I have just visited a maker of small components that wants a toy of its own. It has its own tool room and production lines, so work that fills those lines suits it better than bought-in assemblies. It plans 100,000 toys a year.

The product is a walking robot bee: a rechargeable toy insect on six legs, with wings that move as it walks, a light and sounds. It is for children of eight and over and is sold as a kit. The powered body arrives closed. The child adds the head, legs and wings by hand, without tools or glue. Legs and head must come off again with a pull of no more than 40 N. The customer also wants the child to see how the motion reaches the legs.

What it must do:

- Walk forward on tables and hard floors at 50 mm/s or more. Steering is not needed.
- Stand on its feet with the power off.
- Wake when its back is touched or when it is moved. Expect a finger to press on the back with 10 N.
- Survive having its legs held while it runs.
- Play for half an hour on one charge.
- Charge from the 5 V USB lead that the customer already stocks, which ends in a 2.5 x 0.7 mm barrel plug.
- Fit inside a 140 mm cube when built, wings moving.
- Weigh no more than 80 g.
- Pass EN 71-1 and EN 62115. The cell must be out of reach without a tool.

The cost aim is 6 euros per toy at the factory gate, without packing. At that price every bought part will be questioned.

## Design

**What the floor and the child do to it**

At the 80 g limit the bee weighs 0.78 N. With 0.8 friction under the feet, 0.63 N can resist them. A 10 N finger adds to the weight. On three feet, with the finger over the middle of the back, the one that stands alone on its side carries half: (10 + 0.78)/2 = 5.4 N. That is the strength case for legs, pins and shaft.

**1. One motor for everything**

A motor on each side would steer, and a servo in each leg would allow any gait. Steering is not asked for, and the 6 euro aim does not allow a second bought drive. One motor turns one crankshaft across the body, with a crank at each end. The rest of the motion comes from moulded links, which the customer can make itself.

**2. Six legs from two crank pins**

A crank for every leg would need more geared shafts. Instead, the middle legs ride on the crank pins, and the front and rear legs swing on fixed pegs 20.5 mm ahead of the shaft and 19.5 mm behind it. Three links on each side join the leg tops to the pins and the front peg. They run outside the body, where the child can follow them.

The cranks stand 180 degrees apart, so two sets of three feet take turns. The throw is 2.3 mm. Each leg reaches 11.8 mm above its hub and 27.4 mm below it, which enlarges the stroke to about 11 mm at the rear, 12 mm at the front and 16 mm in the middle. A longer throw would lift the feet higher, but the boots already pass each other by only 2.4 mm, and pin play can take 1.6 mm of that.

**3. Three gear stages**

- Need: friction 0.63 N x 8 mm of foot travel either way = 5.0 mN m, plus lift 0.78 N x 2.3 mm = 1.8 mN m. Together that is about 7 mN m.
- Two 4:1 stages give 0.3 x 16 x 0.7 = 3.4 mN m, which is too little.
- Three give 0.3 x 64 x 0.7 = 13 mN m. The other 6 mN m is for friction in the pins, which must still be worked out.
- Speed: 12,000 x (1 - 0.08 x 8.5/3.7)/64 = 153 rpm.

The gears are module 0.4, with 9 and 36 teeth on 9 mm centres. The row runs rearward and puts the motor 26.5 mm behind the crankshaft, where it helps to balance the overhanging head.

**4. A held leg**

A slip clutch would add pieces. Resistors of 8.5 ohm in series with the 7.4 ohm motor cut the stalled crank torque from 54 to 25 mN m. That leaves 25/2.3 = 11 N in a link that stands square to its crank; near dead centre it can be more. The controller then stops the motor after 0.5 s.

**5. Shaft, pins and legs**

- The foot stands 42.3 mm from the middle of the bee. At the flat on the shaft's end the moment is 5.4 x 29.9 = 161 N mm on 0.89 mm³, or 182 MPa. Plastic would fail there, so the shaft is C45 steel, which yields at 340 MPa or more.
- Legs snap onto split, barbed pins 4.2 mm across. If a corner peg had to take the same load alone, it would see 5.4 x 18.5 = 100 N mm on 3.8 mm³, or 26 MPa. ABS yields at about 40 MPa.
- Cranks and links are acetal, which slides dry on the legs' and body's ABS. Where a link rides on a crank pin, acetal runs on acetal, and the corner legs turn on their pegs ABS on ABS; the loads are light, but wear there is to be tested.
- Legs are ABS. TPU boots push over their ends for grip.

**6. Body split at the pegs' height**

With left and right halves, the pegs' barbs would be undercuts. A horizontal seam through the pegs lets barbs and slits draw from the mould. The whole pegs stay on the lower shell, and the upper shell clears them. Walls are 1.3 mm ABS. Three screws from below keep the cell behind a tool.

**7. A head that comes off**

The head is two ABS halves cemented round the jaw and the TPU antennae. It sits on a keyed post that carries it at two levels 11 mm apart, so it does not rock. Two catches hold it. It contains no wires.

**8. Wings of film**

A moulded wing 75 mm long and 0.35 mm thick would have a flow length of over 200 times its thickness, which is hard to fill. The wings are die-cut PET film. Each clips to the link of its rear leg and flaps with it, without a drive of its own.

**9. Power and senses**

Play draws 0.15 A, so half an hour needs 75 mAh. A 90 mAh pouch cell stands on edge in a deep tray, with the board as its lid and a foam pad between. The board carries the charger, controller, voice chip and lamp. A motion switch is not in the model yet. A copper plate under the back senses touch, and the lamp shines through a window beside it.

Thin leads run to five plugs, no two alike. None crosses a moving joint.

**Bought parts**

- N20 motor, 3.7 V, with a D-cut shaft
- 90 mAh cell with protection circuit and thermistor
- 15 mm speaker, slide switch, barrel socket, plugs and headers
- two 1 x 10 mm steel pins, five 2 x 8 and two 1.7 x 5 screws

**How the pieces are made**

- Shells, head, brow, eyes, jaw, legs, gear case and tray: ABS mouldings. They need draft and even walls. Slides form the leg's bore and the grooves of the neck's catches.
- Links, cranks and compound gears: acetal mouldings. Pinion and output gear: nylon, so that unlike plastics mesh in the fastest and the most loaded stage. The middle stage runs acetal on acetal, in grease.
- Boots and antennae: TPU mouldings. Window: tinted polycarbonate.
- Crankshaft: headed from wire, knurled and nickel plated. At 100,000 a year this wastes less steel than turning.
- Wings and foam pad: die-cut. Touch plate: blanked. Board: FR4, surface mounted.

**Assembly**

1. Glue switch and speaker into the lower shell, then lay in tray, cell and socket.
2. Build the gearbox: pins, shaft with output gear, first compound gear, motor with pinion, second compound gear (its wheel covers the motor's face), cover, two screws. Press on both cranks together, so that the case takes no load. Lay it in.
3. Screw down the board. Fit the plugs, the cell's last.
4. Fit window and touch plate in the upper shell, then close the body with three screws.
5. Close the head round antennae and jaw. Glue on brow and eyes.
6. The child snaps on the head. On each side the inner link, outer link and wing link with its wing follow, then the legs with their boots.

For service, pull off legs and links, then undo the three screws. The cell unplugs from above, and comes out once the board is lifted.

**Check against the brief**

- Assembly without tools or glue: met; every piece left to the child snaps or pushes on. The push that this takes, and removal within 40 N: to be tested. Estimates are 30 N for a leg and 25 N for the head.
- Visible motion: met; all links are outside.
- 50 mm/s: to be tested. The shortest stroke gives 2 x 2.55 x 11 = 56 mm/s before slip. The feet are down for only part of that stroke, so the true step must be worked out; if it is too short, the motor must turn faster.
- Standing without power: to be tested. Only friction in the drive holds the legs; at the motor it must exceed 1.8/64 = 0.03 mN m.
- Waking by touch: to be tested. By movement: open until the board has its motion switch.
- 10 N press: shaft and corner pegs hold by calculation. The crank pins are weaker when their slit is not upright: with it flat, the prongs bend singly, and 100 N mm on 1.57 mm³ gives 64 MPa, while acetal yields at about 65. They need a narrower slit or a thicker pin, and then this target is to be tested.
- Held legs: to be tested, once the link force near dead centre is known.
- Half an hour: met with a new cell, 90/150 = 0.6 h. At 80% of its capacity, a usual end of life, 72/150 = 0.48 h misses: the cell must grow or the current fall.
- Charging plug: met; the socket is made for 2.5 x 0.7 mm and 5 V.
- 140 mm cube: met; about 125 long with the wings at their lowest, 118 wide and 120 high.
- 80 g: met on an estimate of about 60 g.
- Cell behind a tool: met; three screws close the body. EN 71-1 and EN 62115: to be tested.
- 6 euros: not costed; this must be done before tools are ordered. The single motor, the moulded linkage and the headed shaft serve it.

Weak spots: the middle boots lift only 2.1 mm, and play can take 0.9 mm of that, so a rug will stop the bee. The strokes differ, so some feet always slip. The boots may pass with only 0.8 mm between them.

design.py (build123d, millimetres) builds the pieces and their assembly, and ends with product, the parts list, where each made piece names the folder of its shop programs. Its other words: bodies: what moves as one, the first standing still; joins: how the copies of a body hold; joints: a tree, each at 0 in the pose drawn; loops: pins that close a linkage; couples: gears, screws, belts and cables; cables: drawn only; order: each copy with the way it comes from, and how far; show: about six seconds of the product at work; carries: the load of its use; yearly: how many are made in a year; spec: the ratings, loads, sizes and flows of such a product; drives: what moves each axis. Part 1 of 2:

FILE: design.py
"""Walking robot bee: one motor turns two cranks, which swing six legs and two wings."""

import functools
import math

from build123d import *

# Sizes count from the middle of the crankshaft: x to the tail, y to the bee's right, z up.

WALL = 1.3
RIB = 1.0
DRAFT = 0.8
SLOPE = math.tan(math.radians(DRAFT))
SNUG = 0.08  # play of a part in its seat, on each side
GRIP = 0.08  # interference of a plastic hub on the crankshaft
PIN_GRIP = 0.01  # of the pinion, which is driven by the flat of its shaft
GAP = 0.2  # end play of what turns
PIN_PLAY = 0.1  # of the linkage's pins in their bores; the cores are lapped to size after the first shots
LEAD_IN = 0.3
GATE_ROOM = 0.6  # for the vestige of a gate, where something moves past it

# Linkage. The boots pass each other by 2.4, and lift 2.1 (middle) to 2.8; the play of the pins takes 1.6 and 0.9 of that.
FRONT_PEG, REAR_PEG = -20.5, 19.5
THROW = 2.3
CRANK_ANGLE = -25  # of the left pin, from the tail upward; the right one stands opposite
LINK_LENGTH, WING_LINK_LENGTH = 22.7, 19.7
LINK_THICK, LINK_WIDTH, EYE_D, TOP_EYE_D = 2.0, 4.2, 6.8, 6.4
INNER_LINK_Y, OUTER_LINK_Y = 18.4, 21.3  # inner faces of the two layers of links
LEG_Y = OUTER_LINK_Y + LINK_THICK + GAP
SLEEVE_D, EYE_RIM = 5.4, 0.5  # a link's upper eye reaches through both layers, and past them by its rim
# Split pins: diameter, and the slit's width at its rounded root and at the tip. The prongs taper, and bend by 1.4% at most.
PIN_D, PIN_SLIT, SLIT_Y = 4.2, (1.1, 1.4), 20.4  # pegs and crank pins; their slits begin at SLIT_Y
TOP_PIN_D, TOP_PIN_SLIT = 3.6, (1.2, 1.4)
BARB, BARB_BACK, BARB_CREST, BARB_LENGTH = 0.3, 0.2, 0.35, 1.1  # the back stands at 60 degrees, so that a leg pulls off with about 30 N
BORE = PIN_D + PIN_PLAY
JOURNAL_D, JOURNAL_BLEND = BORE + 2 * BARB, 0.6  # as wide as the barb, so that the links slip on

# Leg and boot: (outward from the hub's inner face, z from its axis)
LEG_TOP, LEG_THICK, ARM_WIDTH = 11.8, 2.0, 4.4
HUB_D, HUB_LENGTH, HUB_RECESS_D, HUB_RECESS = 6.6, 4.8, 5.1, 0.6
BARB_Y = LEG_Y + HUB_LENGTH - HUB_RECESS + PIN_PLAY
ANKLE_OUT, ANKLE_Z, ANKLE_WIDTH, TENON = 18.8, -21.0, 2.6, 4.2
ANKLE_CUFF = (3.4, 2.7, 1.5)  # the boot stops against it
BOOT_GRIP, TENON_BARB = 0.2, (0.25, 2.6)  # the soft boot stretches over the tenon and its barbs (height, place)
KNEE, KNEE_RIB = (5.2, -3.8), 1.8  # the shin's step under the hub, and the rib between the two
SHIN_OUTSIDE = [(6.2, -3.3), (9.0, -4.2), (13.1, -7.0), (17.1, -12.7)]
SHIN_INSIDE = [(15.0, -12.6), (11.2, -8.1), (6.8, -6.1), (0.8, -5.6)]
SCALES, SCALE_SIZE, SCALE_PLACES = 4, (1.5, 3.2, 0.5), (0.2, 0.2)  # diamonds, half sunk in the shin: half width, half length, height; the first's place and the pitch, as shares of the shin
SOLE_Z = -27.4
SOLE = (1.6, -7.5, 2.3, 5.9, 2.2)  # height, toe, heel, width, corner radius
# Boot sections: z over the sole, toe, heel, width, corner radius
BOOT_ROWS = [(SOLE[0], -7.2, 2.15, 5.4, 2.0), (2.7, -6.2, 2.15, 5.2, 1.8), (4.5, -3.9, 2.15, 4.8, 1.4), (ANKLE_Z - SOLE_Z, -2.6, 2.15, 4.2, 0.9)]
BALL_X, TOE_SPRING = -5.5, 0.9  # the sole rises from the ball to the toe, which so clears the floor as the leg swings
TREAD = (4, 1.8, 0.6, 0.3)  # grooves: number, pitch, width, depth
LACES = [(-5.4, 3.9, 3.2), (-4.3, 4.8, 3.9), (-3.3, 5.7, 3.0)]  # x, top, length
LACE_WIDTH = 0.9

# Wing link and wing: (along the link from the crank pin, across)
WING_THICK, WING_SEAT, WING_PITCH = 0.35, 2.85, -1.0
WING_SLOT = (7.6, 17.4)
WING_LIP, WING_BED, WING_PINCH, WING_RELIEF = 1.1, 5.0, 0.1, 0.65  # the tab lies on the bed and under two lips, which pinch it
WING_TOOTH, WING_HOLE, WING_TAB = (2.8, 0.35), (3.2, 3.1), 4.2  # it bows by 1.5% over a tooth, which drops into its hole
WING_RAIL = [(4.6, 2.0), (19.0, 2.0), (19.0, 4.3), (18.2, 5.1), (12.4, 5.1), (9.6, 4.7), (7.2, 4.4)]  # the outer link's eye passes it by 0.6
WING_HORN = [(21.0, 1.0), (22.6, 0.9), (23.6, 3.1), (24.6, 3.1), (24.6, 3.8), (23.4, 4.4), (21.0, 4.1)]
WING_EDGE = [(25.9, -1.0), (30.8, 2.7), (41.8, 7.2), (55.8, 10.0), (68.6, 11.7), (78.3, 12.8), (81.4, 14.8), (81.6, 18.2), (78.4, 23.3), (73.2, 27.8), (65.7, 31.3), (57.2, 33.3)]
HIND_EDGE = [(54.7, 35.2), (47.3, 36.8), (38.7, 35.6), (30.7, 32.0), (22.7, 25.3), (15.1, 16.6), (11.1, 10.5), (7.0, 1.8)]
WING_SHOULDER, WING_NOTCH = 0.6, 24.0  # the notch clears the link's upper eye and its rim

# Body rows: x, half width, depth under the seam, height over it, fullness of the belly
BODY_ROWS = [(-20.5, 20.0, 15.7, 13.0, 2.3), (-12.5, 18.2, 16.5, 14.2, 2.3), (-4.5, 15.5, 15.8, 14.8, 2.3), (3.5, 14.8, 14.0, 16.4, 2.3),
             (11.5, 15.2, 11.8, 18.4, 2.3), (19.5, 15.6, 10.8, 18.2, 2.3), (26.5, 14.9, 12.2, 15.8, 2.1), (33.5, 12.3, 16.9, 11.0, 1.9)]
CHEST, TAIL, BACK_FULLNESS = 14.7, 8.0, 2.2  # the domes at the two ends
COLLAR_X, COLLAR_D, COLLAR_Z, COLLAR_TILT, COLLAR_BLEND = -20.8, 25.0, 14.2, 11, 2.0
# The neck is a keyed post on the collar's closed top. The head bears on it with its floor and with a deck, and two catches hook over the deck
NECK_D, NECK_FLATS, NECK_TOP, NECK_NOSE, NECK_PLAY = 11.0, 9.0, 28.5, (1.0, 25), 0.06  # the nose: its step and angle
DECK_Z, DECK_LENGTH = 25.5, 15.0
CATCH_WIDTH, CATCH_THICK, CATCH_BARB, CATCH_BACK, CATCH_SLOT = 3.6, 1.5, 0.55, 0.3, 1.1  # they bend by 1%, and the head pulls off with about 25 N
RING_D, RING_Y, RING_BORE, RING_FLOOR = 12.2, 17.6, 10.4, 15.7
GUSSET = (5.5, 1.2)
PEGS = [(FRONT_PEG, 20.0, 5.8, OUTER_LINK_Y - GAP), (REAR_PEG, 15.6, JOURNAL_D, SLIT_Y - LEAD_IN)]  # x, y of the wall, the root's diameter and end
PEG_COLLAR, PEG_BRACE = (5.8, 0.8), 6.5  # on the rear pegs: the hub's shoulder, and the depth of the brace under them
PEG_RIB, PEG_SPUR = 0.6, 3.0  # a rib backs each peg, this far ahead of its axis, and a spur ties the peg's top to it; 5 N on a foot gives 25 MPa
FRAME_X, FRAME_ROOM = REAR_PEG - PEG_RIB, (-3.0, 11.0, -6.8)  # the rear pegs' rib crosses the belly; the gear case's room in it: y from, to, and floor
BODY_SCREWS = [(-23.8, -13.3), (-23.8, 13.3), (37.0, 0.0)]
SCREW_D, SCREW_LENGTH, PILOT, BOSS_D = 2.0, 8.0, 1.65, 4.0  # one screw for shells and board
RECESS_D, SCREW_SEAT, BOSS_END, PILOT_ENDS = 5.0, -2.4, -1.0, (8.0, 8.0, 7.6)
WINDOW_X, WINDOW, WINDOW_Z, WINDOW_FLANGE = 12.0, (8.0, 12.0, 3.0), 14.3, 1.1
FOIL_AT, FOIL_TILT, FOIL, FOIL_CORNER = (23.0, 0, 14.6), 20, (7.0, 8.0, 0.3), 1.0

# Head: the side outline, and the point toward which it closes at its widest
HEAD_OUTLINE = [(6.2, 38.3), (2.1, 26.1), (-6.8, 17.4), (-19.2, 12.7), (-33.0, 12.0), (-44.2, 14.5), (-49.7, 21.2),
                (-49.0, 33.1), (-47.1, 46.3), (-41.2, 56.3), (-29.5, 61.5), (-15.6, 62.5), (-3.6, 58.4), (4.4, 50.1)]
HEAD_APEX, HEAD_HALF, HEAD_FULLNESS = (-9.3, 32.3), 23.0, 2.1
HEAD_PINS = [(-43.0, 29.0, 180), (-32.0, 54.5, 115), (-1.5, 46.0, 20), (-7.0, 25.0, -45)]  # x, z, way to the wall
HEAD_COVE, DECK_COVE, DECK_ROOT = 3.0, 1.0, 0.6  # inside radii: round the floor and the eye's backing, under the deck, and where it meets the shell
EYE_VENT_D = 3.0  # a hole in the backing vents the dome and takes the stub of its sprue
HEAD_PIN_D, HEAD_PIN_LENGTH, HEAD_BOSS_D = 1.8, 4.0, 3.6
EYE_AT, EYE_YAW, EYE_ROLL = (-23.4, -18.8, 34.3), 11, 17
EYE_HALF, EYE_SUNK, EYE_CROWN, EYE_WALL = (18.2, 14.6), 0.9, 3.2, 1.1
EYELID = [(-41.0, 33.5), (-40.7, 39.8), (-38.2, 44.8), (-34.1, 48.5), (-28.1, 51.3), (-20.8, 52.1), (-14.6, 50.7), (-10.7, 47.5), (-8.8, 44.0)]
EYELID_HIGH = 0.6
NOSTRIL_AT, NOSTRIL = (-49.95, -4.6, 23.2), (0.6, 2.7, 1.8)  # runs out sideways, the way the mould opens
BROW_AT, BROW_TILT, BROW_BASE = (-35.5, 0, 49.5), 39, -0.4
BROW_MIDDLE = ((0.4, 0, -1.0), (17.4, 10.6, 14.6), 0)  # lobes: centre, half axes, turn
BROW_SIDE = ((4.4, -7.4, -5.5), (16.2, 6.8, 17.2), 14)
# The rims end in flat lands just over the head's skin: side views of the middle lobe's and the side lobes'
BROW_LANDS = [[(-17.5, -0.8), (-13.5, 2.4), (-8.0, 4.9), (19.0, 3.2)], [(-13.0, 1.3), (-3.5, 1.3), (3.5, 2.4), (9.5, 2.4), (22.0, 1.2)]]
BROW_PEGS, BROW_PEG_D, BROW_PEG_END = (-7.5, 8.5), 2.2, 2.0
JAW_AT, JAW_TILT = (-47.1, 0, 16.9), 43
# Jaw: the left half of its outline at the underside, the middle and the top
JAW_LAYERS = [(-1.9, [(0.25, 6.0), (1.6, 6.6), (5.6, 5.9), (7.8, 4.3), (7.5, 3.7), (3.8, 2.9)]),
              (-0.6, [(0.25, 7.1), (1.4, 7.5), (6.0, 6.6), (8.8, 4.4), (8.4, 3.2), (4.6, 2.3)]),
              (1.7, [(0.25, 5.4), (1.2, 5.9), (3.0, 5.4), (5.2, 3.7), (5.0, 3.3), (3.9, 2.7)])]
JAW_TAB, JAW_FLANGE, TONGUE = (11.0, 2.2), (3.1, 1.3, 14.0), (2.0, 3.2, 2.8)
ANTENNA_AT = (-15.5, 0, 62.5)
# Antennae: y, z and radius along each stalk, and along each feeler from its elbow
STALKS = [[(-4.3, -1.2, 2.95), (-6.4, 8.9, 2.45), (-9.9, 15.8, 1.9), (-13.3, 20.6, 1.5)], [(4.3, -1.2, 2.95), (6.4, 10.1, 2.65), (9.4, 17.8, 2.1), (13.5, 25.3, 1.6)]]
FEELERS = [[(-18.2, 22.3, 2.0), (-23.4, 22.1, 2.8), (-27.9, 20.2, 3.3)], [(20.0, 20.5, 2.2), (24.9, 14.1, 2.8), (27.3, 6.4, 3.1)]]
ANTENNA_BASE, ANTENNA_NECK, ANTENNA_STEPS = (15.6, 6.4), (12.0, 3.6), (-0.5, -2.0, -3.5, -4.8)

# Drive: three spur stages and the crankshaft, in greased seats
MODULE, PINION_TEETH, WHEEL_TEETH, SHIFT, BACKLASH = 0.4, 9, 36, 0.45, 0.04
PINION_ADDENDUM, WHEEL_ADDENDUM = 0.9, 1.0
BEARING_PLAY = 0.06  # the contact ratio is 1.34, and 1.19 with the play of both gears taken up
STAGE = WHEEL_TEETH / PINION_TEETH
CENTRES = MODULE * (PINION_TEETH + WHEEL_TEETH) / 2
TRAIN_WAYS = (7.5, 7.5, -15.0)  # from each shaft to the next, crankshaft first
PINION_LENGTH, WHEEL_THICK, GEAR_STEP = 2.4, 1.6, 2.1
WHEEL_GATE, GATE_WELL_D, GATE_WELL_DRAFT = 3.5, 2.4, 10  # each wheel is gated this far from its axis, in a well that keeps the vestige off the cover and the next wheel
CASE_FLOOR, CASE_SPLIT, CASE_ROOF, CASE_WALL, CHAMBER_D, PINION_ROOM = 2.5, 6.9, 9.4, 1.0, 15.5, 5.4
CASE_COVE = CASE_WALL / 2  # radius of the inside corners
GEAR_Y = CASE_FLOOR + GAP
GEAR_PIN_D, GEAR_PIN_LENGTH, GEAR_PIN_Y, GEAR_BOSS_D = 1.0, 10.0, 0.5, 3.0
GEAR_PIN_SEAT = 0.99  # pressed into the case
SLOT_PLAY = 0.25  # the first dowel sets the cover; the second and the gear pins stand in slots, which bear the teeth's load across and take up shrinkage along
SHAFT_D, SHAFT_HALF, SHAFT_FLAT, SHAFT_FLAT_Y = 2.5, 16.6, 0.75, 12.4  # the flats of its two ends face opposite ways, and so clock the cranks
SHAFT_END_D, SHAFT_END_Y = 2.3, 12.0  # a diamond knurl raises the ends to 2.5 at most: they pass the bearings, and keep a crank on when its leg is pulled off
SEAT_D, SHAFT_COLLAR, OUTPUT_HUB_Y = 2.8, (3.8, 1.0), 0.0  # the output gear passes the end freely, and stops on its knurled seat against the collar
OUTPUT_FACE_Y = GEAR_Y + LEAD_IN + WHEEL_THICK
BEARING_Y, BEARING_LENGTH, TUBE_D, TUBE_BORE, TUBE_END = 11.5, 2.5, 7.3, 5.2, 14.6
CRANK_D, CRANK_THICK, CRANK_HUB_D = 10.0, 2.2, 4.8
CRANK_GATE_FLAT = GATE_ROOM - (RING_BORE - CRANK_D) / 2  # depth of a flat on the disc's rim, which keeps the gate off the body's ring
MOTOR_D, MOTOR_FLATS, MOTOR_LENGTH, MOTOR_Y, MOTOR_SHAFT = 12.0, 10.0, 15.0, 6.2, 2.9
MOTOR_BOSS, MOTOR_REAR_BOSS, MOTOR_TABS, MOTOR_TAB = (4.0, 0.6), (5.0, 1.2), 3.8, (1.2, 0.3, 2.0)
MOTOR_CRUSH = 0.4  # two crush ribs on the pocket's floor take up a can that is 0.2 longer
MOTOR_SHAFT_D, MOTOR_SHAFT_FLAT = 1.0, 0.3  # the flat lies this far from the axis
MOTOR_HOLES, MOTOR_HOLE_D, MOTOR_HOLE_DEPTH = 4.5, 1.25, 1.2  # the N20's two M1.6 holes, 9 apart, take the cover's pegs
MOTOR_OHMS, LIMIT_OHMS, SHUNT_OHMS = 7.4, 7.5, 1.0  # the resistors in series halve the torque when a leg is held
CASE_SCREWS, CASE_SCREW_D, CASE_SCREW_LENGTH, EAR_D = [(-7.0, -7.0), (27.0, 8.2)], 1.7, 5.0, 3.6
CASE_DOWELS, DOWEL_D, DOWEL_LENGTH = [(-2.5, 9.2), (22.8, 10.5)], 1.5, 4.2  # they enter before the gear pins do
CRADLE_Y = -6.0

SOCKET, SOCKET_X, SOCKET_NOSE = (6.0, 5.0, 5.0), -33.2, (3.8, 1.6)
SWITCH, SWITCH_X, SWITCH_Z, KNOB, SWITCH_TRAVEL = (3.7, 8.6, 3.6), -24.0, -12.4, (1.6, 1.6, 3.6), 2.0
SOCKET_TAB, SOCKET_TAB_Y, SOCKET_TAB_Z = (1.4, 1.0, 0.3), 1.3, 0.5
SWITCH_PIN, SWITCH_PITCH = (0.3, 0.6, 2.0), 2.5
SPEAKER_D, SPEAKER_THICK, SPEAKER_RIM, SPEAKER_X, SPEAKER_Z = 15.0, 3.0, 1.8, -12.9, -13.4
GRILLE = (1.2, 2.4, (5.0, 8.5, 10.0, 8.5, 5.0))  # slots: width, pitch, lengths
CELL, CELL_X, CELL_Z, CELL_RIB_Y, CELL_RIB_TOP = (5.0, 22.0, 12.0), -15.1, -8.9, 9.8, -3.5
TRAY_ROOM, TRAY_WALL, TRAY_NOTCH = 0.6, 1.2, (3.0, 7.5, 3)  # room for the pouch to swell, and the notch for its leads: width, depth, lean of its sides
TRAY_COVE, CELL_CORNERS = TRAY_WALL / 2, (1.0, 0.5)  # radii: inside the tray, and along and round the ends of the pouch
CELL_PAD, PAD_CORNER = (4.0, 20.0, 3.0), 0.5  # foam under the board, squeezed by 30%
BOARD_Z, BOARD_THICK = 5.2, 0.8
TRAY_RIM = BOARD_Z - SNUG
BOARD_OUTLINE = [(-25.4, -10.7), (18.0, -10.7), (18.0, 0.5), (-7.6, 0.5), (-7.6, 10.7), (-25.4, 10.7)]
BOARD_SCREWS, BOARD_PILOT_ENDS, BOARD_HOLE, BOARD_CORNER = [(-22.6, 8.4), (6.3, -6.2)], (-11.0, -10.5), 2.2, 1.0
# Headers on top of the board, no two alike: poles, place, and the way that the leads leave. All but the speaker's are JST ACH, whose plugs are pressed in from above
HEADERS = {"Harness": (4, (-22.3, -4.6), 180), "Cell": (3, (CELL_X, 7.6), 90), "Speaker": (2, (-9.4, -8.5), 270), "Motor": (2, (14.9, -7.5), 0), "Touch": (1, (14.9, -2.3), 0)}
POLE_PITCH, HEADER_SIZE, HEADER_WALL, HEADER_FLOOR = 1.2, (4.3, 1.8, 1.4), 0.5, 0.2  # length, width beyond the poles, height
PLUG_GRIP, LEAD_D = 0.04, 0.6
# The speaker's is a JST SUR, whose plug slides in from the board's edge. Length, width and height of header, plug and its key
SUR_HEADER, SUR_PLUG, SUR_KEY = (2.4, 3.8, 1.75), (3.0, 2.8, 1.1), (3.0, 0.6, 0.15)
SUR_PITCH, SUR_DEPTH, SUR_LEAD_D = 0.8, 1.9, 0.4


def polar(length, angle):
    return Vector(length * math.cos(math.radians(angle)), length * math.sin(math.radians(angle)))


AXES = [sum((polar(CENTRES, way) for way in TRAIN_WAYS[:k]), Vector()) for k in range(4)]  # crankshaft, two gear pins, motor
MOTOR_AXIS = AXES[3]


def at_y(y):
    """The side plane at y: its x and y are the bee's x and z, and it faces left."""
    return Plane.XZ.offset(-y)


def cone(start, end, d, draft=0.0):
    """A round bar, d across at its start, that narrows by the draft toward its end."""
    way = Vector(end) - Vector(start)
    plane = Plane(start, z_dir=way)
    if not draft:
        return Solid.make_cylinder(d / 2, way.length, plane)
    return Solid.make_cone(d / 2, d / 2 - way.length * math.tan(math.radians(draft)), way.length, plane)


def cone_y(place, y0, y1, d, draft=0.0):
    x, z = tuple(place)[:2]
    return cone((x, y0, z), (x, y1, z), d, draft)


def cone_z(place, z0, z1, d, draft=0.0):
    return cone((*place, z0), (*place, z1), d, draft)


def slab(xs, ys, zs):
    low = [min(v) for v in (xs, ys, zs)]
    return Solid.make_box(*(abs(v[1] - v[0]) for v in (xs, ys, zs)), Plane(low))


def rib(plane, length, thick, depth):
    """A wall whose free edge lies on the plane, and that thickens by its draft behind it."""
    grown = 2 * depth * SLOPE
    return Solid.make_loft([plane * Wire.make_rect(length, thick), plane.offset(-depth) * Wire.make_rect(length + grown, thick + grown)], ruled=True)


def ellipsoid(centre, halves, turn=0):
    ball = Solid.make_sphere(1).rotate(Axis.Z, 90)
    stretch = Matrix([[halves[0], 0, 0, 0], [0, halves[1], 0, 0], [0, 0, halves[2], 0], [0, 0, 0, 1]])
    return ball.transform_geometry(stretch).moved(Location(centre, (0, 0, turn)))


def even(rows, count):
    """Rows at even steps, on curves that pass through the given ones and never overshoot them."""
    steps = [math.hypot(b[0] - a[0], max(abs(v - u) for u, v in zip(a[1:4], b[1:4]))) for a, b in zip(rows, rows[1:])]
    rates = [[(v - u) / h for u, v in zip(a, b)] for a, b, h in zip(rows, rows[1:], steps)]
    slopes = [rates[0], *([2 * p * q / (p + q) if p * q > 0 else 0 for p, q in zip(a, b)] for a, b in zip(rates, rates[1:])), rates[-1]]
    out = []
    for i in range(count):
        s, k = i * sum(steps) / (count - 1), 0
        while k < len(steps) - 1 and s > steps[k]:
            s, k = s - steps[k], k + 1
        t, h = s / steps[k], steps[k]
        out.append([(1 + 2 * t) * (1 - t) ** 2 * a + t * (1 - t) ** 2 * h * p + t * t * (3 - 2 * t) * b + t * t * (t - 1) * h * q
                    for a, b, p, q in zip(rows[k], rows[k + 1], slopes[k], slopes[k + 1])])
    return out


def arch(x, half, high, fullness, foot):
    """Half a section of the body, from the seam (or from foot, past it) to its crown, leaning in for draft."""
    points = []
    for k in range(13):
        c, s = math.cos(k * math.pi / 12), math.sin(k * math.pi / 12)
        reach = (abs(c) ** fullness + abs(s) ** fullness) ** (-1 / fullness)
        points.append(Vector(x, half * c * reach * (1 - 0.02 * s), foot + (high - foot) * s * reach))
    ways = [Vector(0, -0.03 * half, way * (high - foot)) * (math.pi / 12) for way in (1, -1)]
    return Wire([Edge.make_spline(points, ways, parameters=list(range(13)), scale=False), Edge.make_line(points[-1], points[0])])


@functools.cache
def hull(side, wall=0.0):
    """The body's skin above (1) or below (-1) the seam; with a wall, the room inside it."""
    rows = []
    for k, row in enumerate(BODY_ROWS):
        a, b = BODY_ROWS[max(k - 1, 0)], BODY_ROWS[min(k + 1, len(BODY_ROWS) - 1)]
        rows.append((row[0], *(row[i] - wall * math.hypot(1, (b[i] - a[i]) / (b[0] - a[0])) for i in (1, 2, 3)), row[4]))
    shares = (0.1, 0.2, 0.3, 0.4, 0.5, 0.6, 0.7, 0.8, 0.87, 0.93, 0.97)

    def dome(row, depth):
        return [(row[0] + depth * math.sqrt(1 - f * f), *(v * f for v in row[1:4]), row[4]) for f in shares]

    rows = even(dome(rows[0], wall - CHEST) + rows + dome(rows[-1], TAIL - wall)[::-1], 30)
    foot = -0.3 * side * bool(wall)
    return Solid.make_loft([arch(x, half, high if side > 0 else -low, BACK_FULLNESS if side > 0 else full, foot) for x, half, low, high, full in rows])


@functools.cache
def skull(grow=0.0):
    """The left half of the head's skin, grown outward or, for the room inside, inward."""
    points = [Vector(x, 0, z) for x, z in HEAD_OUTLINE]
    knots = [sum((points[(i + 1) % len(points)] - points[i]).length for i in range(k)) for k in range(len(points) + 1)]
    outline = Edge.make_spline(points, periodic=True, parameters=knots)
    points = [p + outline.tangent_at(p).cross(Vector(0, 1, 0)) * grow for p in points]
    apex, contours = Vector(HEAD_APEX[0], 0, HEAD_APEX[1]), []
    for angle in range(0, 85, 7):
        c, s = math.cos(math.radians(angle)), math.sin(math.radians(angle))
        reach = (c ** HEAD_FULLNESS + s ** HEAD_FULLNESS) ** (-1 / HEAD_FULLNESS)
        y = -(HEAD_HALF + grow) * s * reach + 0.3 * (grow < 0) * (1 - s)
        contour = [apex + (p - apex) * c * reach * (1 - 0.012 * s) + Vector(0, y, 0) for p in points]
        contours.append(Wire([Edge.make_spline(contour, periodic=True, parameters=knots)]))
    return Solid.make_loft(contours)


COLLAR_PLANE = Plane((COLLAR_X, 0, COLLAR_Z)).rotated((0, -COLLAR_TILT, 0))
HEAD_FLOOR = Plane(COLLAR_PLANE.location * Pos(0, 0, SNUG) * Rot(180 - DRAFT, 0, 0))  # the left head shell's underside
RING_FACES = [Plane((0, s * RING_Y, 0), z_dir=(0, s, 0)) for s in (-1, 1)]
EYE_PLANE = Plane(Location(EYE_AT, (0, 0, -EYE_YAW)) * Rot(90, 0, 0) * Rot(0, 0, EYE_ROLL)).offset(-EYE_SUNK)
BROW_PLANE = Plane(BROW_AT).rotated((0, -BROW_TILT, 0))
JAW_PLANE = Plane(Location(JAW_AT, (0, -JAW_TILT, 0)) * Rot(0, 0, 180))
WING_PLACE = Pos(sum(WING_SLOT) / 2, WING_SEAT + WING_THICK / 2) * Rot(0, 0, WING_PITCH) * Pos(-sum(WING_SLOT) / 2, 0)
FOIL_PLANE = Plane(FOIL_AT).rotated((0, FOIL_TILT, 0))


def beyond(plane):
    """All that lies in front of a plane."""
    return plane * slab((-60, 60), (-60, 60), (0, 40))


def flatted(plane, d, flats, length, draft):
    """A round bar with two flats across the plane's x, that grows by the draft along its length."""
    more = 2 * length * math.tan(math.radians(draft))
    clip = Solid.make_loft([plane * Wire.make_rect(flats, 2 * d), plane.offset(length) * Wire.make_rect(flats + more, 2 * d)], ruled=True)
    return cone(plane.origin, plane.offset(length).origin, d, -draft).intersect(clip).solid()


def neck(grow, z0, z1):
    """The neck's post, grown all round, from z1 down to z0."""
    return neck_taper(Plane((COLLAR_X, 0, z1)), grow - (z1 - COLLAR_Z) * SLOPE, z1 - z0, DRAFT)


def neck_taper(plane, grow, length, angle):
    """The post's section on a plane, grown all round, that widens by the angle for a length under it."""
    return flatted(Plane(plane.origin, x_dir=(0, 1, 0), z_dir=-plane.z_dir), NECK_D + 2 * grow, NECK_FLATS + 2 * grow, length, angle)


def catch_outline():
    """The right catch as y and z: its stem, the groove that takes the deck, and the barb."""
    flat = NECK_FLATS / 2 - (DECK_Z - COLLAR_Z) * SLOPE
    crest, foot, groove, back = flat + CATCH_BARB, COLLAR_Z - 1, DECK_Z - WALL - 2 * GAP, DECK_Z + NECK_PLAY
    inner, lean = crest - CATCH_THICK, (groove - foot) * SLOPE
    return [(inner - lean, foot), (crest + lean, foot), (crest, groove - CATCH_BARB), (flat, groove), (flat, back), (crest, back + CATCH_BACK),
            (crest, back + CATCH_BACK + GAP), (flat - LEAD_IN, NECK_TOP), (inner, NECK_TOP)]


def neck_post():
    """Hollow on both sides of a web, with a tapered nose and a catch in each flat."""
    with BuildPart() as post:
        add(neck(0, COLLAR_Z - 2, NECK_TOP))
        add(neck_taper(Plane((COLLAR_X, 0, NECK_TOP)), -NECK_NOSE[0], NECK_TOP, NECK_NOSE[1]), mode=Mode.INTERSECT)
        with BuildPart(mode=Mode.SUBTRACT):
            foot = Plane((COLLAR_X, 0, COLLAR_Z - 2), x_dir=(0, 1, 0))
            add(flatted(foot, NECK_D - 2 * WALL - 0.8, NECK_FLATS - 2 * WALL - 0.8, NECK_TOP - COLLAR_Z + 3, DRAFT))
            add(rib(Plane((COLLAR_X, 0, COLLAR_Z - 2), z_dir=(0, 0, -1), x_dir=(1, 0, 0)), CATCH_WIDTH + 2 * CATCH_SLOT, 2 * NECK_D, NECK_TOP))
            add(rib(Plane((COLLAR_X, 0, NECK_TOP + 1)), NECK_D, RIB, NECK_TOP), mode=Mode.SUBTRACT)
        for side in (-1, 1):
            with BuildPart():
                with BuildSketch(Plane.YZ.offset(COLLAR_X)):
                    Polygon(*[(side * y, z) for y, z in catch_outline()[::side]], align=None)
                extrude(amount=CATCH_WIDTH, both=True)
                add(rib(Plane((COLLAR_X, 0, NECK_TOP)), CATCH_WIDTH - 0.4, 2 * NECK_D, NECK_TOP), mode=Mode.INTERSECT)
    return post.part


def split_pin(plane, d, shank, root, widths):
    """A barbed pin that stands on the plane, and the slit that begins at root and lets it close along the plane's x."""
    r, tip = d / 2, shank + BARB_LENGTH
    crest = (r + PIN_PLAY / 2 + BARB, r - PIN_PLAY / 2)
    with BuildPart() as pin:
        with BuildSketch(plane):
            Circle(r)
        extrude(amount=shank)
        with BuildSketch(plane.offset(shank)):
            Circle(r)
        for rise, halves in ((BARB_BACK, crest), (BARB_CREST, crest), (BARB_LENGTH, (r - GAP, r - LEAD_IN))):
            with BuildSketch(plane.offset(shank + rise)):
                Ellipse(*halves)
        loft(ruled=True)
    with BuildPart() as slit:
        with BuildSketch(Plane(plane.origin, x_dir=plane.x_dir, z_dir=-plane.y_dir)) as outline:
            Polygon((-widths[0] / 2, root), (widths[0] / 2, root), (widths[1] / 2, tip + GAP), (-widths[1] / 2, tip + GAP), align=None)
            fillet(outline.vertices().group_by(Axis.Y)[0], 0.4)
        extrude(amount=d, both=True)
    return pin.part, slit.part


def axle(plane, y):
    """The journal for the links and the split pin for a leg's hub, on a plane that lies y from the bee's middle."""
    pin, slit = split_pin(plane, PIN_D, BARB_Y - y, SLIT_Y - y, PIN_SLIT)
    step = LEG_Y - GAP - y
    with BuildPart() as journal:
        with BuildSketch(Plane(plane.origin, x_dir=plane.x_dir, z_dir=-plane.y_dir)):
            Polygon((0, 0), (JOURNAL_D / 2, 0), (JOURNAL_D / 2, step - GAP / 2), (PIN_D / 2, step - GAP / 2 + JOURNAL_BLEND), (0, step + JOURNAL_BLEND), align=None)
        revolve(axis=Axis(plane.origin, plane.z_dir))
        add(pin)
    return journal.part, slit


def funnel(start, way, d, size=LEAD_IN):
    """The lead-in of a bore that begins at start."""
    return cone(start, Vector(start) + Vector(way) * size, d + 2 * size, 45)


def crank_seats(side):
    """What the crank rings add to a body shell, the pads behind them, and their bores."""
    keep = slab((-10, 10), (-20, 20), (0, 10 * side))
    rings = [cone_y((0, 0), s * 13, s * RING_Y, RING_D).intersect(keep).solid() for s in (-1, 1)]
    pads = [rib(Plane((0, s * (TUBE_END - 0.2), -side), z_dir=(0, 0, -side), x_dir=(1, 0, 0)), TUBE_D + 2 * RIB, 3.6, 12) for s in (-1, 1)]
    bores = [cone_y((0, 0), s * a, s * b, d) for s in (-1, 1) for a, b, d in
             ((11, TUBE_END + SNUG, TUBE_D), (TUBE_END, RING_FLOOR + 0.1, TUBE_BORE), (RING_FLOOR, RING_Y + 1, RING_BORE))]
    return rings, pads, bores


def socket_seat(side):
    """A rib across the chest, and the room in it and in the wall for the charging socket."""
    cradle = rib(Plane((SOCKET_X + SOCKET[0] / 2, 0, -side), z_dir=(0, 0, -side), x_dir=(0, 1, 0)), SOCKET[1] + 2.6, RIB, 14)
    half = SOCKET[1] / 2 + SNUG
    return cradle, [slab((SOCKET_X - SNUG, SOCKET_X + SOCKET[0] + SNUG), (-half, half), (-half, half)), cone((SOCKET_X, 0, 0), (SOCKET_X - 4, 0, 0), SOCKET_NOSE[0] + GAP)]


def tray_prism(grow, z0, z1):
    """The pocket of the cell's tray, grown all round."""
    grow += (z0 - CELL_Z) * SLOPE
    return rib(Plane((CELL_X, 0, z0), z_dir=(0, 0, -1), x_dir=(1, 0, 0)), CELL[0] + TRAY_ROOM + 2 * grow, CELL[1] + TRAY_ROOM + 2 * grow, z1 - z0)


def motor_cradle(side):
    """A rib that bears on the motor's pocket and keeps the gear case from turning."""
    reach = MOTOR_D / 2 + SNUG + CASE_WALL + (CRADLE_Y - MOTOR_Y + MOTOR_LENGTH + MOTOR_CRUSH + CASE_WALL + RIB / 2) * SLOPE
    wall = rib(Plane((MOTOR_AXIS.X, CRADLE_Y, side * 5.5), z_dir=(0, 0, -side), x_dir=(1, 0, 0)), 7, RIB, 12)
    return wall.cut(cone_y(MOTOR_AXIS, CRADLE_Y - 2, CRADLE_Y + 2, 2 * reach + SNUG))


def window_prism(grow, z0, z1):
    with BuildPart() as prism:
        with BuildSketch(Plane((WINDOW_X, 0, z0))):
            RectangleRounded(WINDOW[0] + 2 * grow, WINDOW[1] + 2 * grow, WINDOW[2] + grow)
        extrude(amount=z1 - z0, taper=1)
    return prism.part


@functools.cache
def lower_shell_forms():
    """The lower shell's outside, its hollow, and what stands above the seam."""
    rings, pads, bores = crank_seats(-1)
    cradle, socket_room = socket_seat(-1)
    upward = dict(z_dir=(0, 0, 1), x_dir=(1, 0, 0))
    with BuildPart() as pegs:
        for x, wall_y, root_d, shoulder in PEGS:
            for s in (-1, 1):
                start = wall_y - WALL + 0.15
                pin, slit = axle(Plane((x, s * start, 0), x_dir=(1, 0, 0), z_dir=(0, s, 0)), start)
                add(pin)
                with BuildSketch():
                    root, end = s * (wall_y - WALL - 0.6), s * (shoulder - LEAD_IN)
                    Polygon((x - GUSSET[0], root), (x + GUSSET[0], root), (x + root_d / 2 + GAP, end), (x - root_d / 2 - GAP, end), align=None)
                extrude(amount=GUSSET[1], dir=(0, 0, -1))
                with BuildSketch(Plane.YZ.offset(x - PEG_RIB)):
                    Polygon((s * (start - PEG_SPUR), 0), (s * (start + GAP), 0), (s * (start + GAP), PIN_D / 2), align=None)
                extrude(amount=WALL / 2, both=True)
                if x == FRONT_PEG:
                    add(cone_y((x, 0), s * start, s * shoulder, root_d))
                else:
                    add(cone_y((x, 0), s * (LEG_Y - GAP - PEG_COLLAR[1]), s * (LEG_Y - GAP), PEG_COLLAR[0]))
                    with BuildPart():
                        with BuildSketch(Plane.YZ.offset(x)):
                            Polygon((end, -1), (end, -root_d / 2), (s * (wall_y - 4), -PEG_BRACE), (s * (wall_y - 4), -1), align=None)
                        extrude(amount=WALL, both=True)
                        add(rib(Plane((x, s * wall_y, -PEG_BRACE), z_dir=(0, 0, -1), x_dir=(1, 0, 0)), WALL, wall_y, PEG_BRACE), mode=Mode.INTERSECT)
                add(slit, mode=Mode.SUBTRACT)
    with BuildPart() as outside:
        add(hull(-1))
        add(rings)
        add(split(pegs.part, Plane.XY, Keep.BOTTOM, mode=Mode.PRIVATE))
        add([cone_z(place, SCREW_SEAT, -20, RECESS_D, -DRAFT) for place in BODY_SCREWS], mode=Mode.SUBTRACT)
    posts = [cone_z(place, BOARD_Z, -18, BOSS_D, -DRAFT) for place in BOARD_SCREWS]
    pilots = [cone_z(place, BOARD_Z, end, PILOT, 0.5) for place, end in zip(BOARD_SCREWS, BOARD_PILOT_ENDS)]
    with BuildPart() as frame:
        add(rib(Plane((FRAME_X, 0, 1), **upward), WALL, 40, 14))
        left, right, floor = FRAME_ROOM
        with BuildSketch(Plane.YZ.offset(FRAME_X)):
            Polygon((left, floor), (right - 0.5, floor), (right, floor + 0.5), (right + GAP, 2), (-right - GAP, 2), (-right, 0.5), align=None)
        extrude(amount=WALL, both=True, mode=Mode.SUBTRACT)
    with BuildPart() as hollow:
        add(hull(-1, WALL))
        add([cone_z(place, 1, -20, RECESS_D + 2 * RIB, -DRAFT) for place in BODY_SCREWS], mode=Mode.SUBTRACT)
        add(rib(Plane((BODY_SCREWS[2][0] + 4, 0, 1), **upward), 6, 5, 18), mode=Mode.SUBTRACT)
        add([*pads, *posts, cradle, motor_cradle(-1), frame.part], mode=Mode.SUBTRACT)
        add([rib(Plane((FRONT_PEG - PEG_RIB, s * (BODY_SCREWS[1][1] + 4), 1), **upward), WALL, 8, 14) for s in (-1, 1)], mode=Mode.SUBTRACT)  # from the front pegs to the screws' bosses
        # Seats of socket, switch, speaker and the cell's tray
        stop, cheek = SOCKET_X + SOCKET[0] + SNUG + RIB / 2, SOCKET[1] / 2 + SNUG + RIB / 2
        add(rib(Plane((stop, 0, 1), **upward), RIB, 2 * cheek + 0.6 * RIB, 16), mode=Mode.SUBTRACT)
        add([rib(Plane((stop - 5, s * cheek, 1), **upward), 10, RIB, 16) for s in (-1, 1)], mode=Mode.SUBTRACT)
        add(rib(Plane((SWITCH_X, 0, SWITCH_Z + 2.4), **upward), SWITCH[0] + 2 * RIB + 0.4, SWITCH[1] + 2 * RIB, 7), mode=Mode.SUBTRACT)
        add(cone_z((SPEAKER_X, 0), SPEAKER_Z + 2, -18, SPEAKER_D + 2 * RIB + 0.2, -DRAFT), mode=Mode.SUBTRACT)
        add([rib(Plane((CELL_X - 0.9, s * CELL_RIB_Y, CELL_RIB_TOP), **upward), CELL[0] + 7.8, RIB, 14) for s in (-1, 1)], mode=Mode.SUBTRACT)
        add([rib(Plane((CELL_X, s * (CELL_RIB_Y + 5), CELL_RIB_TOP), **upward), RIB, 10, 14) for s in (-1, 1)], mode=Mode.SUBTRACT)
        add(slab((SWITCH_X - SWITCH[0] / 2 - SNUG, SWITCH_X + SWITCH[0] / 2 + SNUG), (-SWITCH[1] / 2 - SNUG, SWITCH[1] / 2 + SNUG), (SWITCH_Z, SWITCH_Z + 3)))
        add(rib(Plane((SWITCH_X, 0, -18), z_dir=(0, 0, -1), x_dir=(1, 0, 0)), KNOB[0] + 2 * GAP, KNOB[1] + SWITCH_TRAVEL + 3 * GAP, 6))
        add(cone_z((SPEAKER_X, 0), SPEAKER_Z, SPEAKER_Z + 2.5, SPEAKER_D + 2 * SNUG, -DRAFT))
        add(cone_z((SPEAKER_X, 0), SPEAKER_Z + 0.5, SPEAKER_Z - 0.9, SPEAKER_D - 2, 1))
        with BuildSketch(Plane.XY.offset(SPEAKER_Z)):
            for k, length in enumerate(GRILLE[2]):
                with Locations((SPEAKER_X + (k - 2) * GRILLE[1], 0)):
                    SlotOverall(length, GRILLE[0], rotation=90)
        extrude(amount=-5, taper=DRAFT)
        add(tray_prism(TRAY_WALL + SNUG, CELL_Z - TRAY_WALL, CELL_RIB_TOP + GAP))
        add([*bores, *socket_room, *pilots])
        for place in BODY_SCREWS:
            add([cone_z(place, BOSS_END, 0.2, BOSS_D + 2 * SNUG), cone_z(place, 0, SCREW_SEAT - 0.5, SCREW_D + GAP)])
    with BuildPart() as proud:
        add([pegs.part, *posts])
        add(pilots, mode=Mode.SUBTRACT)
        split(bisect_by=Plane.XY)
    return outside.part, hollow.part, proud.part


def make_lower_shell():
    outside, hollow, proud = lower_shell_forms()
    with BuildPart() as shell:
        add(outside)
        add(hollow, mode=Mode.SUBTRACT)
        add(proud)
    return shell.part


@functools.cache
def upper_shell_forms():
    """The upper shell's outside, its hollow, and what stands below the seam."""
    rings, pads, bores = crank_seats(1)
    cradle, socket_room = socket_seat(1)
    collar = (COLLAR_X, 0)
    with BuildPart() as outside:
        add(cone_z(collar, 4, 20, COLLAR_D, 1).cut(beyond(COLLAR_PLANE)))
        add(hull(1))
        fillet(outside.edges(Select.NEW), COLLAR_BLEND)
        add(rings)
        add(neck_post().intersect(beyond(COLLAR_PLANE.offset(-GAP))))
    with BuildPart() as hollow:
        add(cone_z(collar, 3, 20, COLLAR_D - 2 * WALL, 1).cut(beyond(COLLAR_PLANE.offset(-WALL))))
        add(hull(1, WALL))
        add([*pads, cradle, motor_cradle(1)], mode=Mode.SUBTRACT)
        add(window_prism(WINDOW_FLANGE + 0.2, WINDOW_Z, 20), mode=Mode.SUBTRACT)
        add(Solid.extrude(Face(FOIL_PLANE * Wire.make_rect(FOIL[0] + 0.6, FOIL[1] + 0.6)), (0, 0, 5)), mode=Mode.SUBTRACT)
        add([cone_z(place, BOSS_END, 20, BOSS_D, -DRAFT) for place in BODY_SCREWS], mode=Mode.SUBTRACT)
        add([cone_z(place, BOSS_END, depth, PILOT, DRAFT) for place, depth in zip(BODY_SCREWS, PILOT_ENDS)])
        add([window_prism(SNUG, WINDOW_Z - 0.5, 21), *bores, *socket_room])
        add([cone_y((x, 0), s * (wall_y - 3), s * (wall_y + 1), root_d + 2 * SNUG) for x, wall_y, root_d, _ in PEGS for s in (-1, 1)])
    with BuildPart() as spigots:
        add([cone_z(place, BOSS_END, 0, BOSS_D, -DRAFT) for place in BODY_SCREWS])
        add([cone_z(place, BOSS_END, 0, PILOT, DRAFT) for place in BODY_SCREWS], mode=Mode.SUBTRACT)
    return outside.part, hollow.part, spigots.part


def make_upper_shell():
    outside, hollow, proud = upper_shell_forms()
    with BuildPart() as shell:
        add(outside)
        add(hollow, mode=Mode.SUBTRACT)
        add(proud)
    return shell.part


@functools.cache
def window_forms():
    with BuildPart() as outside:
        add(hull(1))
        add(window_prism(0, WINDOW_Z - 0.5, 21), mode=Mode.INTERSECT)
        add(window_prism(WINDOW_FLANGE, WINDOW_Z - RIB, WINDOW_Z))
    with BuildPart() as hollow:
        add(hull(1, WALL))
        add(window_prism(-RIB, WINDOW_Z - 2, 21), mode=Mode.INTERSECT)
    return outside.part, hollow.part


def make_window():
    outside, hollow = window_forms()
    with BuildPart() as window:
        add(outside)
        add(hollow, mode=Mode.SUBTRACT)
    return window.part


def obround(size, z0, z1, grow=0.0):
    """A step of the antennae's root."""
    with BuildPart() as step:
        with BuildSketch(Plane.XY.offset(z0)):
            SlotOverall(size[0] + 2 * grow, size[1] + 2 * grow, rotation=90)
        extrude(amount=z1 - z0)
    return step.part


def deck():
    """The deck and its two webs, from just past the seam out into the head's left wall."""
    edge, top, web, high = at_y(0.5), DECK_Z - GAP / 2, RIB - 0.1, 20
    with BuildPart() as bridge:
        with BuildSketch(edge):
            with Locations((COLLAR_X, top)):
                RectangleRounded(DECK_LENGTH, high, DECK_COVE + web, align=(Align.CENTER, Align.MAX))
            with Locations((COLLAR_X, top - WALL + GAP)):
                RectangleRounded(DECK_LENGTH - 2 * web, high, DECK_COVE, align=(Align.CENTER, Align.MAX), mode=Mode.SUBTRACT)
            split(bisect_by=Plane.XZ.offset(4 - COLLAR_Z), keep=Keep.BOTTOM)
        extrude(amount=HEAD_HALF)
        draft(bridge.faces().sort_by(Axis.Y)[1:-1], edge, -DRAFT)
    return bridge.part


@functools.cache
def head_blank():
    """The outside and the hollow of the left head shell, before its pins or sockets."""
    with BuildPart() as eyelid:
        with BuildSketch(at_y(-10)):
            with BuildLine():
                Spline(*EYELID)
                Line(EYELID[-1], EYELID[0])
            make_face()
        extrude(amount=20)
        add(skull(EYELID_HIGH), mode=Mode.INTERSECT)
    with BuildPart() as outside:
        add(skull())
        add(eyelid.part)
        for rise in (0, 8):
            with BuildSketch(EYE_PLANE.offset(rise)):
                Ellipse(*(half + SNUG + rise * math.tan(math.radians(EYE_YAW + 1)) for half in EYE_HALF))
        loft(ruled=True, mode=Mode.SUBTRACT)
        add(beyond(HEAD_FLOOR), mode=Mode.SUBTRACT)
        add(ellipsoid(NOSTRIL_AT, NOSTRIL), mode=Mode.SUBTRACT)
    root = Pos(ANTENNA_AT)
    with BuildPart() as hollow:
        add(skull(-WALL))
        add([beyond(EYE_PLANE.offset(-WALL)), beyond(HEAD_FLOOR.offset(-WALL))], mode=Mode.SUBTRACT)
        fillet(hollow.edges(Select.NEW).filter_by_position(Axis.Y, -HEAD_HALF, 0), HEAD_COVE)
        add(deck(), mode=Mode.SUBTRACT)
        fillet(hollow.edges(Select.NEW).filter_by_position(Axis.Y, -HEAD_HALF, 0), DECK_ROOT)
        add(cone(EYE_PLANE.origin + Vector(0, 2 * WALL, 0), EYE_PLANE.origin - Vector(0, WALL, 0), EYE_VENT_D, DRAFT))
        add(rib(Plane((ANTENNA_AT[0], 1, ANTENNA_AT[2] + ANTENNA_STEPS[2] + 3.15), z_dir=(0, 1, 0), x_dir=(1, 0, 0)), ANTENNA_BASE[1] + 2, 6, 14), mode=Mode.SUBTRACT)
        for x, z, way in HEAD_PINS:
            toward = polar(1, way)
            add(cone_y((x, z), 1, -24, HEAD_BOSS_D, -DRAFT), mode=Mode.SUBTRACT)
            add(rib(Plane((x + 4 * toward.X, -1, z + 4 * toward.Y), z_dir=(0, 1, 0), x_dir=(toward.X, 0, toward.Y)), 8, RIB - 0.1, 23), mode=Mode.SUBTRACT)
        # The holes for the neck in the deck and in the floor
        add(neck(NECK_PLAY, COLLAR_Z - 2, DECK_Z + 1))
        add(neck_taper(COLLAR_PLANE.offset(0.8), 0, 0.8, 40))
        add(slab([COLLAR_X + s * (CATCH_WIDTH / 2 + LEAD_IN) for s in (-1, 1)], (-catch_outline()[1][0] - GAP, 0), (COLLAR_Z - 2, COLLAR_Z + 3)))
        # Notches in the seam for antennae, brow and jaw
        add([root * obround(ANTENNA_BASE, ANTENNA_STEPS[1], 2, SNUG), root * obround(ANTENNA_NECK, ANTENNA_STEPS[3], 0, SNUG)])
        add([BROW_PLANE * cone_z((u, 0), BROW_PEG_END, 12, BROW_PEG_D + 2 * SNUG, -DRAFT) for u in BROW_PEGS])
        add(JAW_PLANE * slab((-3.5, 2), (-JAW_TAB[0] / 2 - SNUG, JAW_TAB[0] / 2 + SNUG), [JAW_LAYERS[1][0] + s * (JAW_TAB[1] / 2 + SNUG) for s in (-1, 1)]))
    return outside.part, hollow.part


@functools.cache
def head_forms(side):
    """Outside, hollow and pins of the left (-1) or right (1) head shell: the left has the pins, the right their sockets."""
    outside, hollow = head_blank()
    if side > 0:
        sockets = [cone_y(place, -0.2, 2 * HEAD_PIN_LENGTH, HEAD_PIN_D, DRAFT) for place in HEAD_PINS]
        return outside.mirror(Plane.XZ), hollow.mirror(Plane.XZ).fuse(*sockets), None
    with BuildPart() as pins:
        add([cone_y(place, 0, HEAD_PIN_LENGTH, HEAD_PIN_D - 2 * SNUG, DRAFT) for place in HEAD_PINS])
        chamfer(pins.edges().filter_by(GeomType.CIRCLE).group_by(Axis.Y)[-1], LEAD_IN)
    return outside, hollow, pins.part


def make_left_head_shell():
    outside, hollow, pins = head_forms(-1)
    with BuildPart() as shell:
        add(outside)
        add(hollow, mode=Mode.SUBTRACT)
        add(pins)
    return shell.part


def make_right_head_shell():
    outside, hollow, _ = head_forms(1)
    with BuildPart() as shell:
        add(outside)
        add(hollow, mode=Mode.SUBTRACT)
    return shell.part

@functools.cache
def brow_forms():
    """The three lobes, the room in them, the pegs, and the head that they sit on."""
    (u, y, z), halves, turn = BROW_SIDE
    lobes = [BROW_MIDDLE, BROW_SIDE, ((u, -y, z), halves, -turn)]
    with BuildPart() as outside:
        for centre, halves, turn in lobes:
            add(ellipsoid(centre, halves, turn))
        split(bisect_by=Plane.XY.offset(BROW_BASE))
    with BuildPart() as hollow:
        for centre, halves, turn in lobes:
            add(ellipsoid(centre, [half - WALL for half in halves], turn))
        for (centre, halves, turn), land in zip(lobes, BROW_LANDS + BROW_LANDS[1:]):
            with BuildPart():
                with BuildSketch(Plane.XZ):
                    Polygon((land[-1][0], -1), *land[::-1], (land[0][0], -1), align=None)
                extrude(amount=20, both=True)
                add(ellipsoid(centre, [half + 2 * SNUG for half in halves], turn), mode=Mode.INTERSECT)
        add([cone_z((u, 0), BROW_PEG_END, 16, BROW_PEG_D, -DRAFT) for u in BROW_PEGS], mode=Mode.SUBTRACT)
    head = [BROW_PLANE.to_local_coords(half) for half in (skull(), skull().mirror(Plane.XZ))]
    return outside.part, hollow.part, [cone_z((u, 0), BROW_PEG_END, 9, BROW_PEG_D, -DRAFT) for u in BROW_PEGS], head


def make_brow():
    outside, hollow, pegs, head = brow_forms()
    with BuildPart() as brow:
        add(outside)
        add(hollow, mode=Mode.SUBTRACT)
        for half in head:
            add(half, mode=Mode.SUBTRACT)
        add(pegs)
    return brow.part


def eye_dome(wall):
    """The eye's outside or, with a wall, the room under it."""
    r, top = EYE_HALF[1] - wall, EYE_SUNK + EYE_CROWN - wall
    rim = (r - SNUG, EYE_SUNK + 0.15 - 0.7 * wall)
    with BuildPart() as dome:
        with BuildSketch(Plane.XZ):
            with BuildLine():
                Polyline((0, top), (0, -wall), (r, -wall), rim)
                TangentArc((0, top), rim, tangent=(1, 0))
            make_face()
        revolve(axis=Axis.Z)
        scale(by=(EYE_HALF[0] / EYE_HALF[1], 1, 1), about=(0, 0, 0))
    return dome.part


def eye_forms():
    return eye_dome(0), eye_dome(EYE_WALL)


def make_eye():
    outside, hollow = eye_forms()
    with BuildPart() as eye:
        add(outside)
        add(hollow, mode=Mode.SUBTRACT)
    return eye.part


def make_jaw():
    middle = JAW_LAYERS[1][0]
    with BuildPart() as jaw:
        for z, half in JAW_LAYERS:
            with BuildSketch(Plane.XY.offset(z)):
                Polygon(*[(x, -y) for x, y in half], *half[::-1], align=None)
        loft(ruled=True)
        with BuildSketch(Plane.XY.offset(middle)):
            with Locations((0.3 + TONGUE[0] / 2, 0)):
                Rectangle(TONGUE[0], TONGUE[1])
        extrude(amount=TONGUE[2] - middle, taper=2)
        # Tab and flange, caught between the head shells
        with BuildSketch(Plane.XY.offset(middle)):
            with Locations((0.5, 0)):
                Rectangle(JAW_FLANGE[0] + 1, JAW_TAB[0], align=(Align.MAX, Align.CENTER))
            with Locations((-JAW_FLANGE[0], 0)):
                Rectangle(JAW_FLANGE[1], JAW_FLANGE[2], align=(Align.MAX, Align.CENTER))
        extrude(amount=JAW_TAB[1] / 2, both=True)
    return jaw.part


def horn(stations):
    """A round, bent rod through (y, z, radius)."""
    path = Edge.make_spline([Vector(0, y, z) for y, z, _ in stations])
    return Solid.make_loft([Wire.make_circle(r, Plane((0, y, z), x_dir=(1, 0, 0), z_dir=path.tangent_at(Vector(0, y, z)))) for y, z, r in stations])


def make_antennae():
    top, seat, under, end = ANTENNA_STEPS
    with BuildPart() as antennae:
        # Collar, neck and flange, caught between the head shells
        add([obround(ANTENNA_BASE, seat, top), obround(ANTENNA_NECK, under, seat), obround(ANTENNA_BASE, end, under)])
        for stalk, feeler in zip(STALKS, FEELERS):
            add(horn(stalk))
            for y, z, r in (stalk[-1], feeler[-1]):
                with Locations((0, y, z)):
                    Sphere(r + 0.12, rotation=(0, 90, 0))
            add(horn([(*stalk[-1][:2], stalk[-1][2] - 0.1), *feeler]))
    return antennae.part


def make_leg():
    """One of six alike. It bows outward toward -y, and its top pin points inward."""
    outer, inner, arm = ANKLE_OUT + LEG_THICK / 2, ANKLE_OUT - LEG_THICK / 2, EYE_RIM + LEG_THICK
    side_plane = Plane((0, 0, 0), x_dir=(0, -1, 0), z_dir=(-1, 0, 0))
    with BuildPart() as leg:
        with BuildSketch(side_plane):
            with BuildLine():
                shin = Spline(*SHIN_OUTSIDE, (outer, ANKLE_Z))
                tenon = [(0, 0), (0, TENON_BARB[1] - 0.4), TENON_BARB, (-BOOT_GRIP, TENON)]
                Polyline(*[(outer + out, ANKLE_Z - down) for out, down in tenon], *[(inner - out, ANKLE_Z - down) for out, down in tenon[::-1]])
                Spline((inner, ANKLE_Z), *SHIN_INSIDE)
                Polyline(SHIN_INSIDE[-1], (EYE_RIM, SHIN_INSIDE[-1][1] + 0.5), (EYE_RIM, LEG_TOP + ARM_WIDTH), (arm, LEG_TOP + ARM_WIDTH), (arm, KNEE[1]), KNEE, SHIN_OUTSIDE[0])
            make_face()
        extrude(amount=ARM_WIDTH, both=True)
        with BuildSketch(Plane.XZ):
            edge = [(ARM_WIDTH / 2, LEG_TOP), (ARM_WIDTH / 2, -2), (ANKLE_WIDTH / 2, ANKLE_Z), (ANKLE_WIDTH / 2, ANKLE_Z - TENON + 0.5), (ANKLE_WIDTH / 2 - LEAD_IN, ANKLE_Z - TENON)]
            with BuildLine():
                Polyline(*edge, *[(-x, z) for x, z in edge[::-1]])
                ThreePointArc(edge[0], (0, LEG_TOP + ARM_WIDTH / 2), (-ARM_WIDTH / 2, LEG_TOP))
            make_face()
        extrude(amount=30, both=True, mode=Mode.INTERSECT)
        chamfer(leg.faces().filter_by(Axis.Y).sort_by_distance((0, -arm, LEG_TOP))[0].edges().filter_by(lambda edge: edge.center().Z > 0), LEAD_IN)
        # Diamonds down the shin, and the cuff at the ankle
        wide, long, high = SCALE_SIZE
        for k in range(SCALES):
            place = SCALE_PLACES[0] + SCALE_PLACES[1] * k
            along = side_plane.from_local_coords(shin % place)
            foot = Plane(side_plane.from_local_coords(shin @ place), x_dir=along, z_dir=along.cross(Vector(1, 0, 0))).offset(-high)
            add(Solid.make_loft([foot * Wire.make_polygon([(-long, 0), (0, -wide), (long, 0), (0, wide)]), Vertex(foot.from_local_coords((0, 0, 2 * high)))], ruled=True))
        with Locations((0, -ANKLE_OUT, ANKLE_Z)):
            Box(*ANKLE_CUFF, align=(Align.CENTER, Align.CENTER, Align.MIN))
        # Hub and its rib, and the split pin that takes a link
        with BuildSketch(Plane.XZ):
            Circle(HUB_D / 2)
        extrude(amount=HUB_LENGTH)
        chamfer(leg.edges().filter_by(GeomType.CIRCLE).filter_by(lambda edge: edge.is_closed).sort_by(Axis.Y)[0], GAP)
        with BuildSketch(side_plane):
            Polygon((arm, KNEE[1]), KNEE, SHIN_OUTSIDE[0], (HUB_LENGTH - LEAD_IN, 0.5 - HUB_D / 2), (arm, 0.5 - HUB_D / 2), align=None)
        extrude(amount=KNEE_RIB / 2, both=True)
        add([cone_y((0, 0), 0, -HUB_LENGTH, BORE), cone_y((0, 0), HUB_RECESS - HUB_LENGTH, -HUB_LENGTH, HUB_RECESS_D)], mode=Mode.SUBTRACT)
        shank = LEG_Y - INNER_LINK_Y + 2 * EYE_RIM + PIN_PLAY
        pin, slit = split_pin(Plane((0, -EYE_RIM, LEG_TOP), x_dir=(0, 0, 1), z_dir=(0, 1, 0)), TOP_PIN_D, shank, 0, TOP_PIN_SLIT)
        add(pin.cut(slit))
        add(funnel((0, 0, 0), (0, -1, 0), BORE), mode=Mode.SUBTRACT)
    return leg.part


def make_boot():
    """Toe toward -x, sole on z = 0."""
    with BuildPart() as boot:
        height, toe, heel, width, corner = SOLE
        with BuildSketch():
            with Locations(((toe + heel) / 2, 0)):
                RectangleRounded(heel - toe, width, corner)
        extrude(amount=height)
        grooves, pitch, wide, deep = TREAD
        with BuildSketch(Plane.XZ):
            Polygon((toe, 0), (BALL_X, 0), (toe, TOE_SPRING), align=None)
            with Locations(*[(BALL_X + pitch * (k + 0.5), 0) for k in range(grooves)]):
                Rectangle(wide, 2 * deep)
        extrude(amount=width, both=True, mode=Mode.SUBTRACT)
        for z, toe, heel, width, corner in BOOT_ROWS:
            with BuildSketch(Plane.XY.offset(z)):
                with Locations(((toe + heel) / 2, 0)):
                    RectangleRounded(heel - toe, width, corner)
        loft()
        for x, top, length in LACES:
            with BuildSketch(Plane.XY.offset(top)):
                with Locations((x, 0)):
                    RectangleRounded(LACE_WIDTH, length, 0.35)
            extrude(amount=-2, taper=-2)
        mouth = Plane.XY.offset(ANKLE_Z - SOLE_Z)
        with BuildSketch(mouth):
            Rectangle(ANKLE_WIDTH - BOOT_GRIP, LEG_THICK - BOOT_GRIP)
        extrude(amount=-TENON, mode=Mode.SUBTRACT)
        with BuildSketch(mouth):
            Rectangle(ANKLE_WIDTH - BOOT_GRIP + 2 * LEAD_IN, LEG_THICK - BOOT_GRIP + 2 * LEAD_IN)
        extrude(amount=-2 * LEAD_IN, taper=30, mode=Mode.SUBTRACT)
    return boot.part


def link_outline(length):
    with BuildSketch() as outline:
        Rectangle(length, LINK_WIDTH, align=(Align.MIN, Align.CENTER))
        Circle(EYE_D / 2)
        with Locations((length, 0)):
            Circle(TOP_EYE_D / 2)
    return outline.sketch


def link_eyes(length):
    """The bores of a link, which the pins' tapered tips find, and the sleeve that takes the upper one through both layers."""
    ends = (-LINK_THICK / 2 - EYE_RIM, LINK_THICK / 2 + OUTER_LINK_Y - INNER_LINK_Y + EYE_RIM)
    bores = [cone_z((0, 0), *ends, JOURNAL_D + PIN_PLAY), cone_z((length, 0), *ends, TOP_PIN_D + PIN_PLAY)]
    return bores, cone_z((length, 0), *ends, SLEEVE_D)


def make_link():
    bores, sleeve = link_eyes(LINK_LENGTH)
    with BuildPart() as link:
        extrude(link_outline(LINK_LENGTH), LINK_THICK / 2, both=True)
        chamfer(link.edges().group_by(Axis.Z)[0] + link.edges().group_by(Axis.Z)[-1], LEAD_IN)
        add(sleeve)
        add(bores, mode=Mode.SUBTRACT)
    return link.part
